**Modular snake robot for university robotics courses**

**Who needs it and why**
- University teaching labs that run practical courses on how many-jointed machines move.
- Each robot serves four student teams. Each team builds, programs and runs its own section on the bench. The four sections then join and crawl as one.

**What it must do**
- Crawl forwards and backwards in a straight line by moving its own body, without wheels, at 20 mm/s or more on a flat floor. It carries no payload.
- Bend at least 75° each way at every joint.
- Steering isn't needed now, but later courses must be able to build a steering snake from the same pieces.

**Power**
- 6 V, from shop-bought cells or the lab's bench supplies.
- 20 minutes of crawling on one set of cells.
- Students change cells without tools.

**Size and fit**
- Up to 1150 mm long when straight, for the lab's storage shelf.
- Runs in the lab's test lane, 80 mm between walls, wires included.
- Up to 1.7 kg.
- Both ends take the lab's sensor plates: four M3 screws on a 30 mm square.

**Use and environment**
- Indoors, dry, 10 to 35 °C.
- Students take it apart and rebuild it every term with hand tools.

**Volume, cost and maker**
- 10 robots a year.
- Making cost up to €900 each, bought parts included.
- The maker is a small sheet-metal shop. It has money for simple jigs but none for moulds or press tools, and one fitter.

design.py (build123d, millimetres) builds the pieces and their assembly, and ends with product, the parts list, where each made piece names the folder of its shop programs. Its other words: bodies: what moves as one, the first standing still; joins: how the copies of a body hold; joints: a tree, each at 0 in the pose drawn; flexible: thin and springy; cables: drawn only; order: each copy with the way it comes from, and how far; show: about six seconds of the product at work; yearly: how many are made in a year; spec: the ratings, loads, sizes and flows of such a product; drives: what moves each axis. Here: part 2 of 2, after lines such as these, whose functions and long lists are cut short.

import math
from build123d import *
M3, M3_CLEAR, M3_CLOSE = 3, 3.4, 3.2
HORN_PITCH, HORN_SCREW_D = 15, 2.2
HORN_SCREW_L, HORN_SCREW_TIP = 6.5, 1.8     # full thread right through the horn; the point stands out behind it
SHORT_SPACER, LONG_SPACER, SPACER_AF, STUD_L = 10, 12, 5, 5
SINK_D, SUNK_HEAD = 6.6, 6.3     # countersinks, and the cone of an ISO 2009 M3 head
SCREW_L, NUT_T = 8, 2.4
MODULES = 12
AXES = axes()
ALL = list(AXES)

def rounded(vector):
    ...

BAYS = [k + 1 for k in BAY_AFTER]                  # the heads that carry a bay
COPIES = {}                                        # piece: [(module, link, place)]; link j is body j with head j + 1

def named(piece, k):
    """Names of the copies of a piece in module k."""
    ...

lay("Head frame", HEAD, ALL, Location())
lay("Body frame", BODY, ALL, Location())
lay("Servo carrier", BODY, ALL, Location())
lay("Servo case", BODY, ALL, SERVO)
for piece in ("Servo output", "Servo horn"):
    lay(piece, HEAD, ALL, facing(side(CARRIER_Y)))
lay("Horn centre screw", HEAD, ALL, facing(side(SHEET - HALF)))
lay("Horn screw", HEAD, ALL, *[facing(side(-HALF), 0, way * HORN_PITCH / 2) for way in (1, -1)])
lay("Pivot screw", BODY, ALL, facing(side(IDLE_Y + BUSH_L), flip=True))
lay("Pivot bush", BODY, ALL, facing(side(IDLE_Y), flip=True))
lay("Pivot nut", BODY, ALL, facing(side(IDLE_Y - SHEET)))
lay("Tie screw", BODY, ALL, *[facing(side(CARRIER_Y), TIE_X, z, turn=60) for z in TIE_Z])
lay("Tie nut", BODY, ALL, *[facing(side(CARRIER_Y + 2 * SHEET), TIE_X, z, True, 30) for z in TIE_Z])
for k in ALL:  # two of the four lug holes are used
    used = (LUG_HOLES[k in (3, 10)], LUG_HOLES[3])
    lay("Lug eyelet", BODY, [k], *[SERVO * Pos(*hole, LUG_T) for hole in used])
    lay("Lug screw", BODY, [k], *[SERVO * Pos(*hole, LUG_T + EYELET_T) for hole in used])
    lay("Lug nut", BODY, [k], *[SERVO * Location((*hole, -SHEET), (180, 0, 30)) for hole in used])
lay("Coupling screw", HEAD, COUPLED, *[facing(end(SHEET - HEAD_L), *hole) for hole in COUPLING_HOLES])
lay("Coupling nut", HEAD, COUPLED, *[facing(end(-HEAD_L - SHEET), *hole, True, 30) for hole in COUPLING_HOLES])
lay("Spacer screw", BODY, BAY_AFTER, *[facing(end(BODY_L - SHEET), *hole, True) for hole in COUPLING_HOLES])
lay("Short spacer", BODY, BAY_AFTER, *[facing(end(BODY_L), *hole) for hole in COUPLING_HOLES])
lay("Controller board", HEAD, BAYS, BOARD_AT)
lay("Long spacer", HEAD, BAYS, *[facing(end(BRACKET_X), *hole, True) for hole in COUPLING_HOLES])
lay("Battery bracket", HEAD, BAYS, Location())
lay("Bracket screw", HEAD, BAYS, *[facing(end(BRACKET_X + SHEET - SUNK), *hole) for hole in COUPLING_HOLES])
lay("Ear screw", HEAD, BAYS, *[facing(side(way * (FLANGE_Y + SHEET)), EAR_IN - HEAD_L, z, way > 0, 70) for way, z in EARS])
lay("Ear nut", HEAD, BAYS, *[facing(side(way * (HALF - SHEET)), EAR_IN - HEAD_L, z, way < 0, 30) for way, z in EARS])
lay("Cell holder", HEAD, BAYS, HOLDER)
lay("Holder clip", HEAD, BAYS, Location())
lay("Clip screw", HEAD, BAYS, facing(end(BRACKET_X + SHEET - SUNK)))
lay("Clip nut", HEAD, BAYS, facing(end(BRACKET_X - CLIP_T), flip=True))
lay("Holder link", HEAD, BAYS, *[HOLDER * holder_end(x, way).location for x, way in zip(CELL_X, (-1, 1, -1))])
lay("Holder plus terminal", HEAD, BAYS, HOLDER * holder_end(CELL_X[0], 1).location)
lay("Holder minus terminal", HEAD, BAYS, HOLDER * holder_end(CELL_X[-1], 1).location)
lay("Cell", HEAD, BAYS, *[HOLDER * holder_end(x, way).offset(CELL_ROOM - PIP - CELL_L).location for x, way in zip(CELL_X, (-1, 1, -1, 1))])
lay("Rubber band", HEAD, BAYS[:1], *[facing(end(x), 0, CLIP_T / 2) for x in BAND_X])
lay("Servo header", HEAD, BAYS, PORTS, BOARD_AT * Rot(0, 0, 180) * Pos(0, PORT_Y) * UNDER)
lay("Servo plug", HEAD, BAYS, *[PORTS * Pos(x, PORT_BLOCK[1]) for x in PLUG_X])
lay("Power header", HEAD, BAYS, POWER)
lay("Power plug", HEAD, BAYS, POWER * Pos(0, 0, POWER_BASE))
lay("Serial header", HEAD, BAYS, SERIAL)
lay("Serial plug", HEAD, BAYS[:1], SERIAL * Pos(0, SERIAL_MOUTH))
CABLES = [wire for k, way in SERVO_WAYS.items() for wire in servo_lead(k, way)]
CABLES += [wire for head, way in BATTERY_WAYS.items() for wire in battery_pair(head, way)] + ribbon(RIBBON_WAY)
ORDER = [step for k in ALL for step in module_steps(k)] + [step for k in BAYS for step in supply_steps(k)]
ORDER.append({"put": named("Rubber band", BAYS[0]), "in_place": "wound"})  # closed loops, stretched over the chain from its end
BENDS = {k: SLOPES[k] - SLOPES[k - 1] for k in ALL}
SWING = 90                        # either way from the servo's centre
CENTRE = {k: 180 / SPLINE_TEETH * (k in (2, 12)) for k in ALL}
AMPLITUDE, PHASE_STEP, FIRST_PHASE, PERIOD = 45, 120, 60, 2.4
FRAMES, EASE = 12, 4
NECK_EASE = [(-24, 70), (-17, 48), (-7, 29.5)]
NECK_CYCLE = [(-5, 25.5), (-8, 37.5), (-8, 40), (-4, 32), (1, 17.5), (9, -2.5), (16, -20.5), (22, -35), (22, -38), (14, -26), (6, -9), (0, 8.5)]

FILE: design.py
def crawl(frame, neck):
    share, phase = min(frame / EASE, 1), FIRST_PHASE + 360 * frame / FRAMES
    moves = {k: share * (AMPLITUDE * math.sin(math.radians(phase + k * PHASE_STEP)) - BENDS[k]) for k in ALL}
    moves.update({k: bend - BENDS[k] for k, bend in enumerate(neck, 1)})
    return {f"J{k}": round(move, 2) for k, move in moves.items()}


SERVO_UNIT = "Futaba S3003 hobby servo, 4.8 to 6 V, 0.40 N m, brushed motor, 280:1 spur gears, potentiometer"
HOLDER_UNIT = "battery holder 4 x AAA, 6 V 1.1 Ah, with springs and leads"


def thread(male, d, pitch, z0, z1):
    return {"male": male, "d": d, "pitch": pitch, "from": [0, 0, z0], "to": [0, 0, z1]}


def sheet(folder):
    return {"folder": folder, "material": "aluminium 5052-H32", "finish": "black paint"}


def bought(name, material, finish, grams, *threads, **more):
    return {"bought": name, "material": material, "finish": finish, "grams": grams, **({"threads": list(threads)} if threads else {}), **more}


SCREW = bought("ISO1207 M3x8 slotted cheese head screw", "steel", "zinc steel", 0.7, thread(True, M3, 0.5, 0, -SCREW_L))
SUNK_SCREW = bought("ISO2009 M3x8 slotted countersunk screw", "steel", "zinc steel", 0.5, thread(True, M3, 0.5, (M3 - SUNK_HEAD) / 2, -SCREW_L))
NUT = {"bought": "ISO4032 M3"}

product = {
    "name": "Cube12 modular snake robot",
    "yearly": 10,
    "pieces": {
        "Head frame": sheet("head_frame"),
        "Body frame": sheet("body_frame"),
        "Servo carrier": sheet("servo_carrier"),
        "Battery bracket": sheet("battery_bracket"),
        "Holder clip": {"folder": "holder_clip", "material": "phosphor bronze", "finish": "black paint", "flexible": True},
        "Controller board": {"folder": "controller_board", "material": "FR4", "finish": "dark green"},
        "Servo case": bought(SERVO_UNIT, "ABS", "black plastic", 35),
        "Servo output": bought(SERVO_UNIT, "acetal (POM)", "white plastic", 1),
        "Servo horn": bought("round servo horn 21 mm, 25-tooth spline", "PA6", "black plastic", 1),
        "Horn centre screw": bought("tapping screw 2.6x8, pan head", "steel", "blackened steel", 0.4, thread(True, 2.6, -1, 0, -8)),
        "Horn screw": bought("tapping screw 2.2x6.5, pan head", "steel", "zinc steel", 0.3, thread(True, HORN_SCREW_D, -0.8, 0, -HORN_SCREW_L)),
        **{f"{use} screw": SCREW for use in ("Pivot", "Tie", "Lug", "Coupling", "Spacer", "Ear")},
        **{f"{use} screw": SUNK_SCREW for use in ("Bracket", "Clip")},
        **{f"{use} nut": NUT for use in ("Tie", "Lug", "Coupling", "Ear", "Clip")},
        "Pivot nut": {"bought": "CLINCH M3"},
        "Pivot bush": bought("round spacer bush 7 x 3.2 x 4", "brass C360", "nickel", 1),
        "Lug eyelet": bought("servo mounting eyelet 4 x 0.4 x 2.5, flange 6", "brass C260", "nickel", 0.2),
        "Short spacer": bought("hexagon spacer M3x10, female-female", "brass C360", "nickel", 1.2, thread(False, M3, 0.5, 0, SHORT_SPACER)),
        "Long spacer": bought("hexagon spacer M3x12, male-female", "brass C360", "nickel", 2, thread(False, M3, 0.5, 0, SCREW_L),
                              thread(True, M3, 0.5, LONG_SPACER, LONG_SPACER + STUD_L)),
        "Cell holder": bought(HOLDER_UNIT, "PP", "black plastic", 8),
        "Holder link": bought(HOLDER_UNIT, "brass C260", "brass", 0.4, flexible=True),
        "Holder plus terminal": bought(HOLDER_UNIT, "brass C260", "brass", 0.2),
        "Holder minus terminal": bought(HOLDER_UNIT, "brass C260", "brass", 0.3, flexible=True),
        "Cell": {"bought": "CELL AAA", "grams": 11.5},
        "Rubber band": bought("rubber band 3 x 1, 60 across", "rubber NR", "#b08d57 rubber", 0.6),
        "Servo header": bought("pin header 3 x 4, right angle, 2.54 mm, 3 A", "PBT-GF30", "black plastic", 1),
        "Servo plug": bought("servo plug, 3 ways, 2.54 mm, 3 A", "PBT-GF30", "black plastic", 0.4),
        "Power header": bought("Molex KK 254 header, 2 ways, 4 A", "PA6", "#d9c9a0 plastic", 0.3),
        "Power plug": bought("Molex KK 254 plug, 2 ways, 4 A", "PA6", "#d9c9a0 plastic", 0.4),
        "Serial header": bought("JST PH header, 4 ways, side entry", "PA6", "black plastic", 0.3),
        "Serial plug": bought("JST PH plug, 4 ways", "PA6", "black plastic", 0.2),
    },
    "bodies": {f"link {j}": [f"{piece}-{i}" for piece, copies in COPIES.items() for i, copy in enumerate(copies, 1) if copy[1] == j] for j in range(MODULES + 1)},
    # Plugs hold by their contacts and pull off by hand ("press"); the bands hold by their own stretch ("tie")
    "joins": [[header, *named("Controller board", k), "solder"] for k in BAYS for kind in ("Servo", "Power", "Serial") for header in named(f"{kind} header", k)]
    + [[plug, named(f"{kind} header", k)[0], "press"] for k in BAYS for kind in ("Servo", "Power", "Serial") for plug in named(f"{kind} plug", k)]
    + [[f"Pivot nut-{k}", f"Body frame-{k}", "press"] for k in ALL]
    + [[*named("Cell holder", k), *named("Holder clip", k), "snap"] for k in BAYS]
    + [[band, "Battery bracket-1", "tie"] for band in named("Rubber band", BAYS[0])],
    # A joint's angle grows as it lifts the body against the head.
    "joints": [{"name": f"J{k}", "type": "hinge", "on": f"link {k - 1}", "moves": f"link {k}", "at": [x, 0, z], "axis": [0, -1, 0],
                "range": rounded(CENTRE[k] + way * SWING - BENDS[k] for way in (-1, 1))} for k, (x, z) in AXES.items()],
    # Peak is the stall torque and speed is without load, both at 6 V; cells under load give about three quarters of that.
    "drives": [{"joint": f"J{k}", "by": [f"Servo case-{k}", f"Servo output-{k}"], "rated": 0.2, "peak": 0.4, "speed": 315} for k in ALL],
    "cables": CABLES,
    "order": ORDER,
    "show": [{"move": crawl(frame, neck), "seconds": PERIOD / FRAMES, "steady": True} for frame, neck in enumerate(NECK_EASE + 2 * NECK_CYCLE + NECK_CYCLE[:3], 1)],
    "spec": {"grams": 1400, "volts": 6},
}
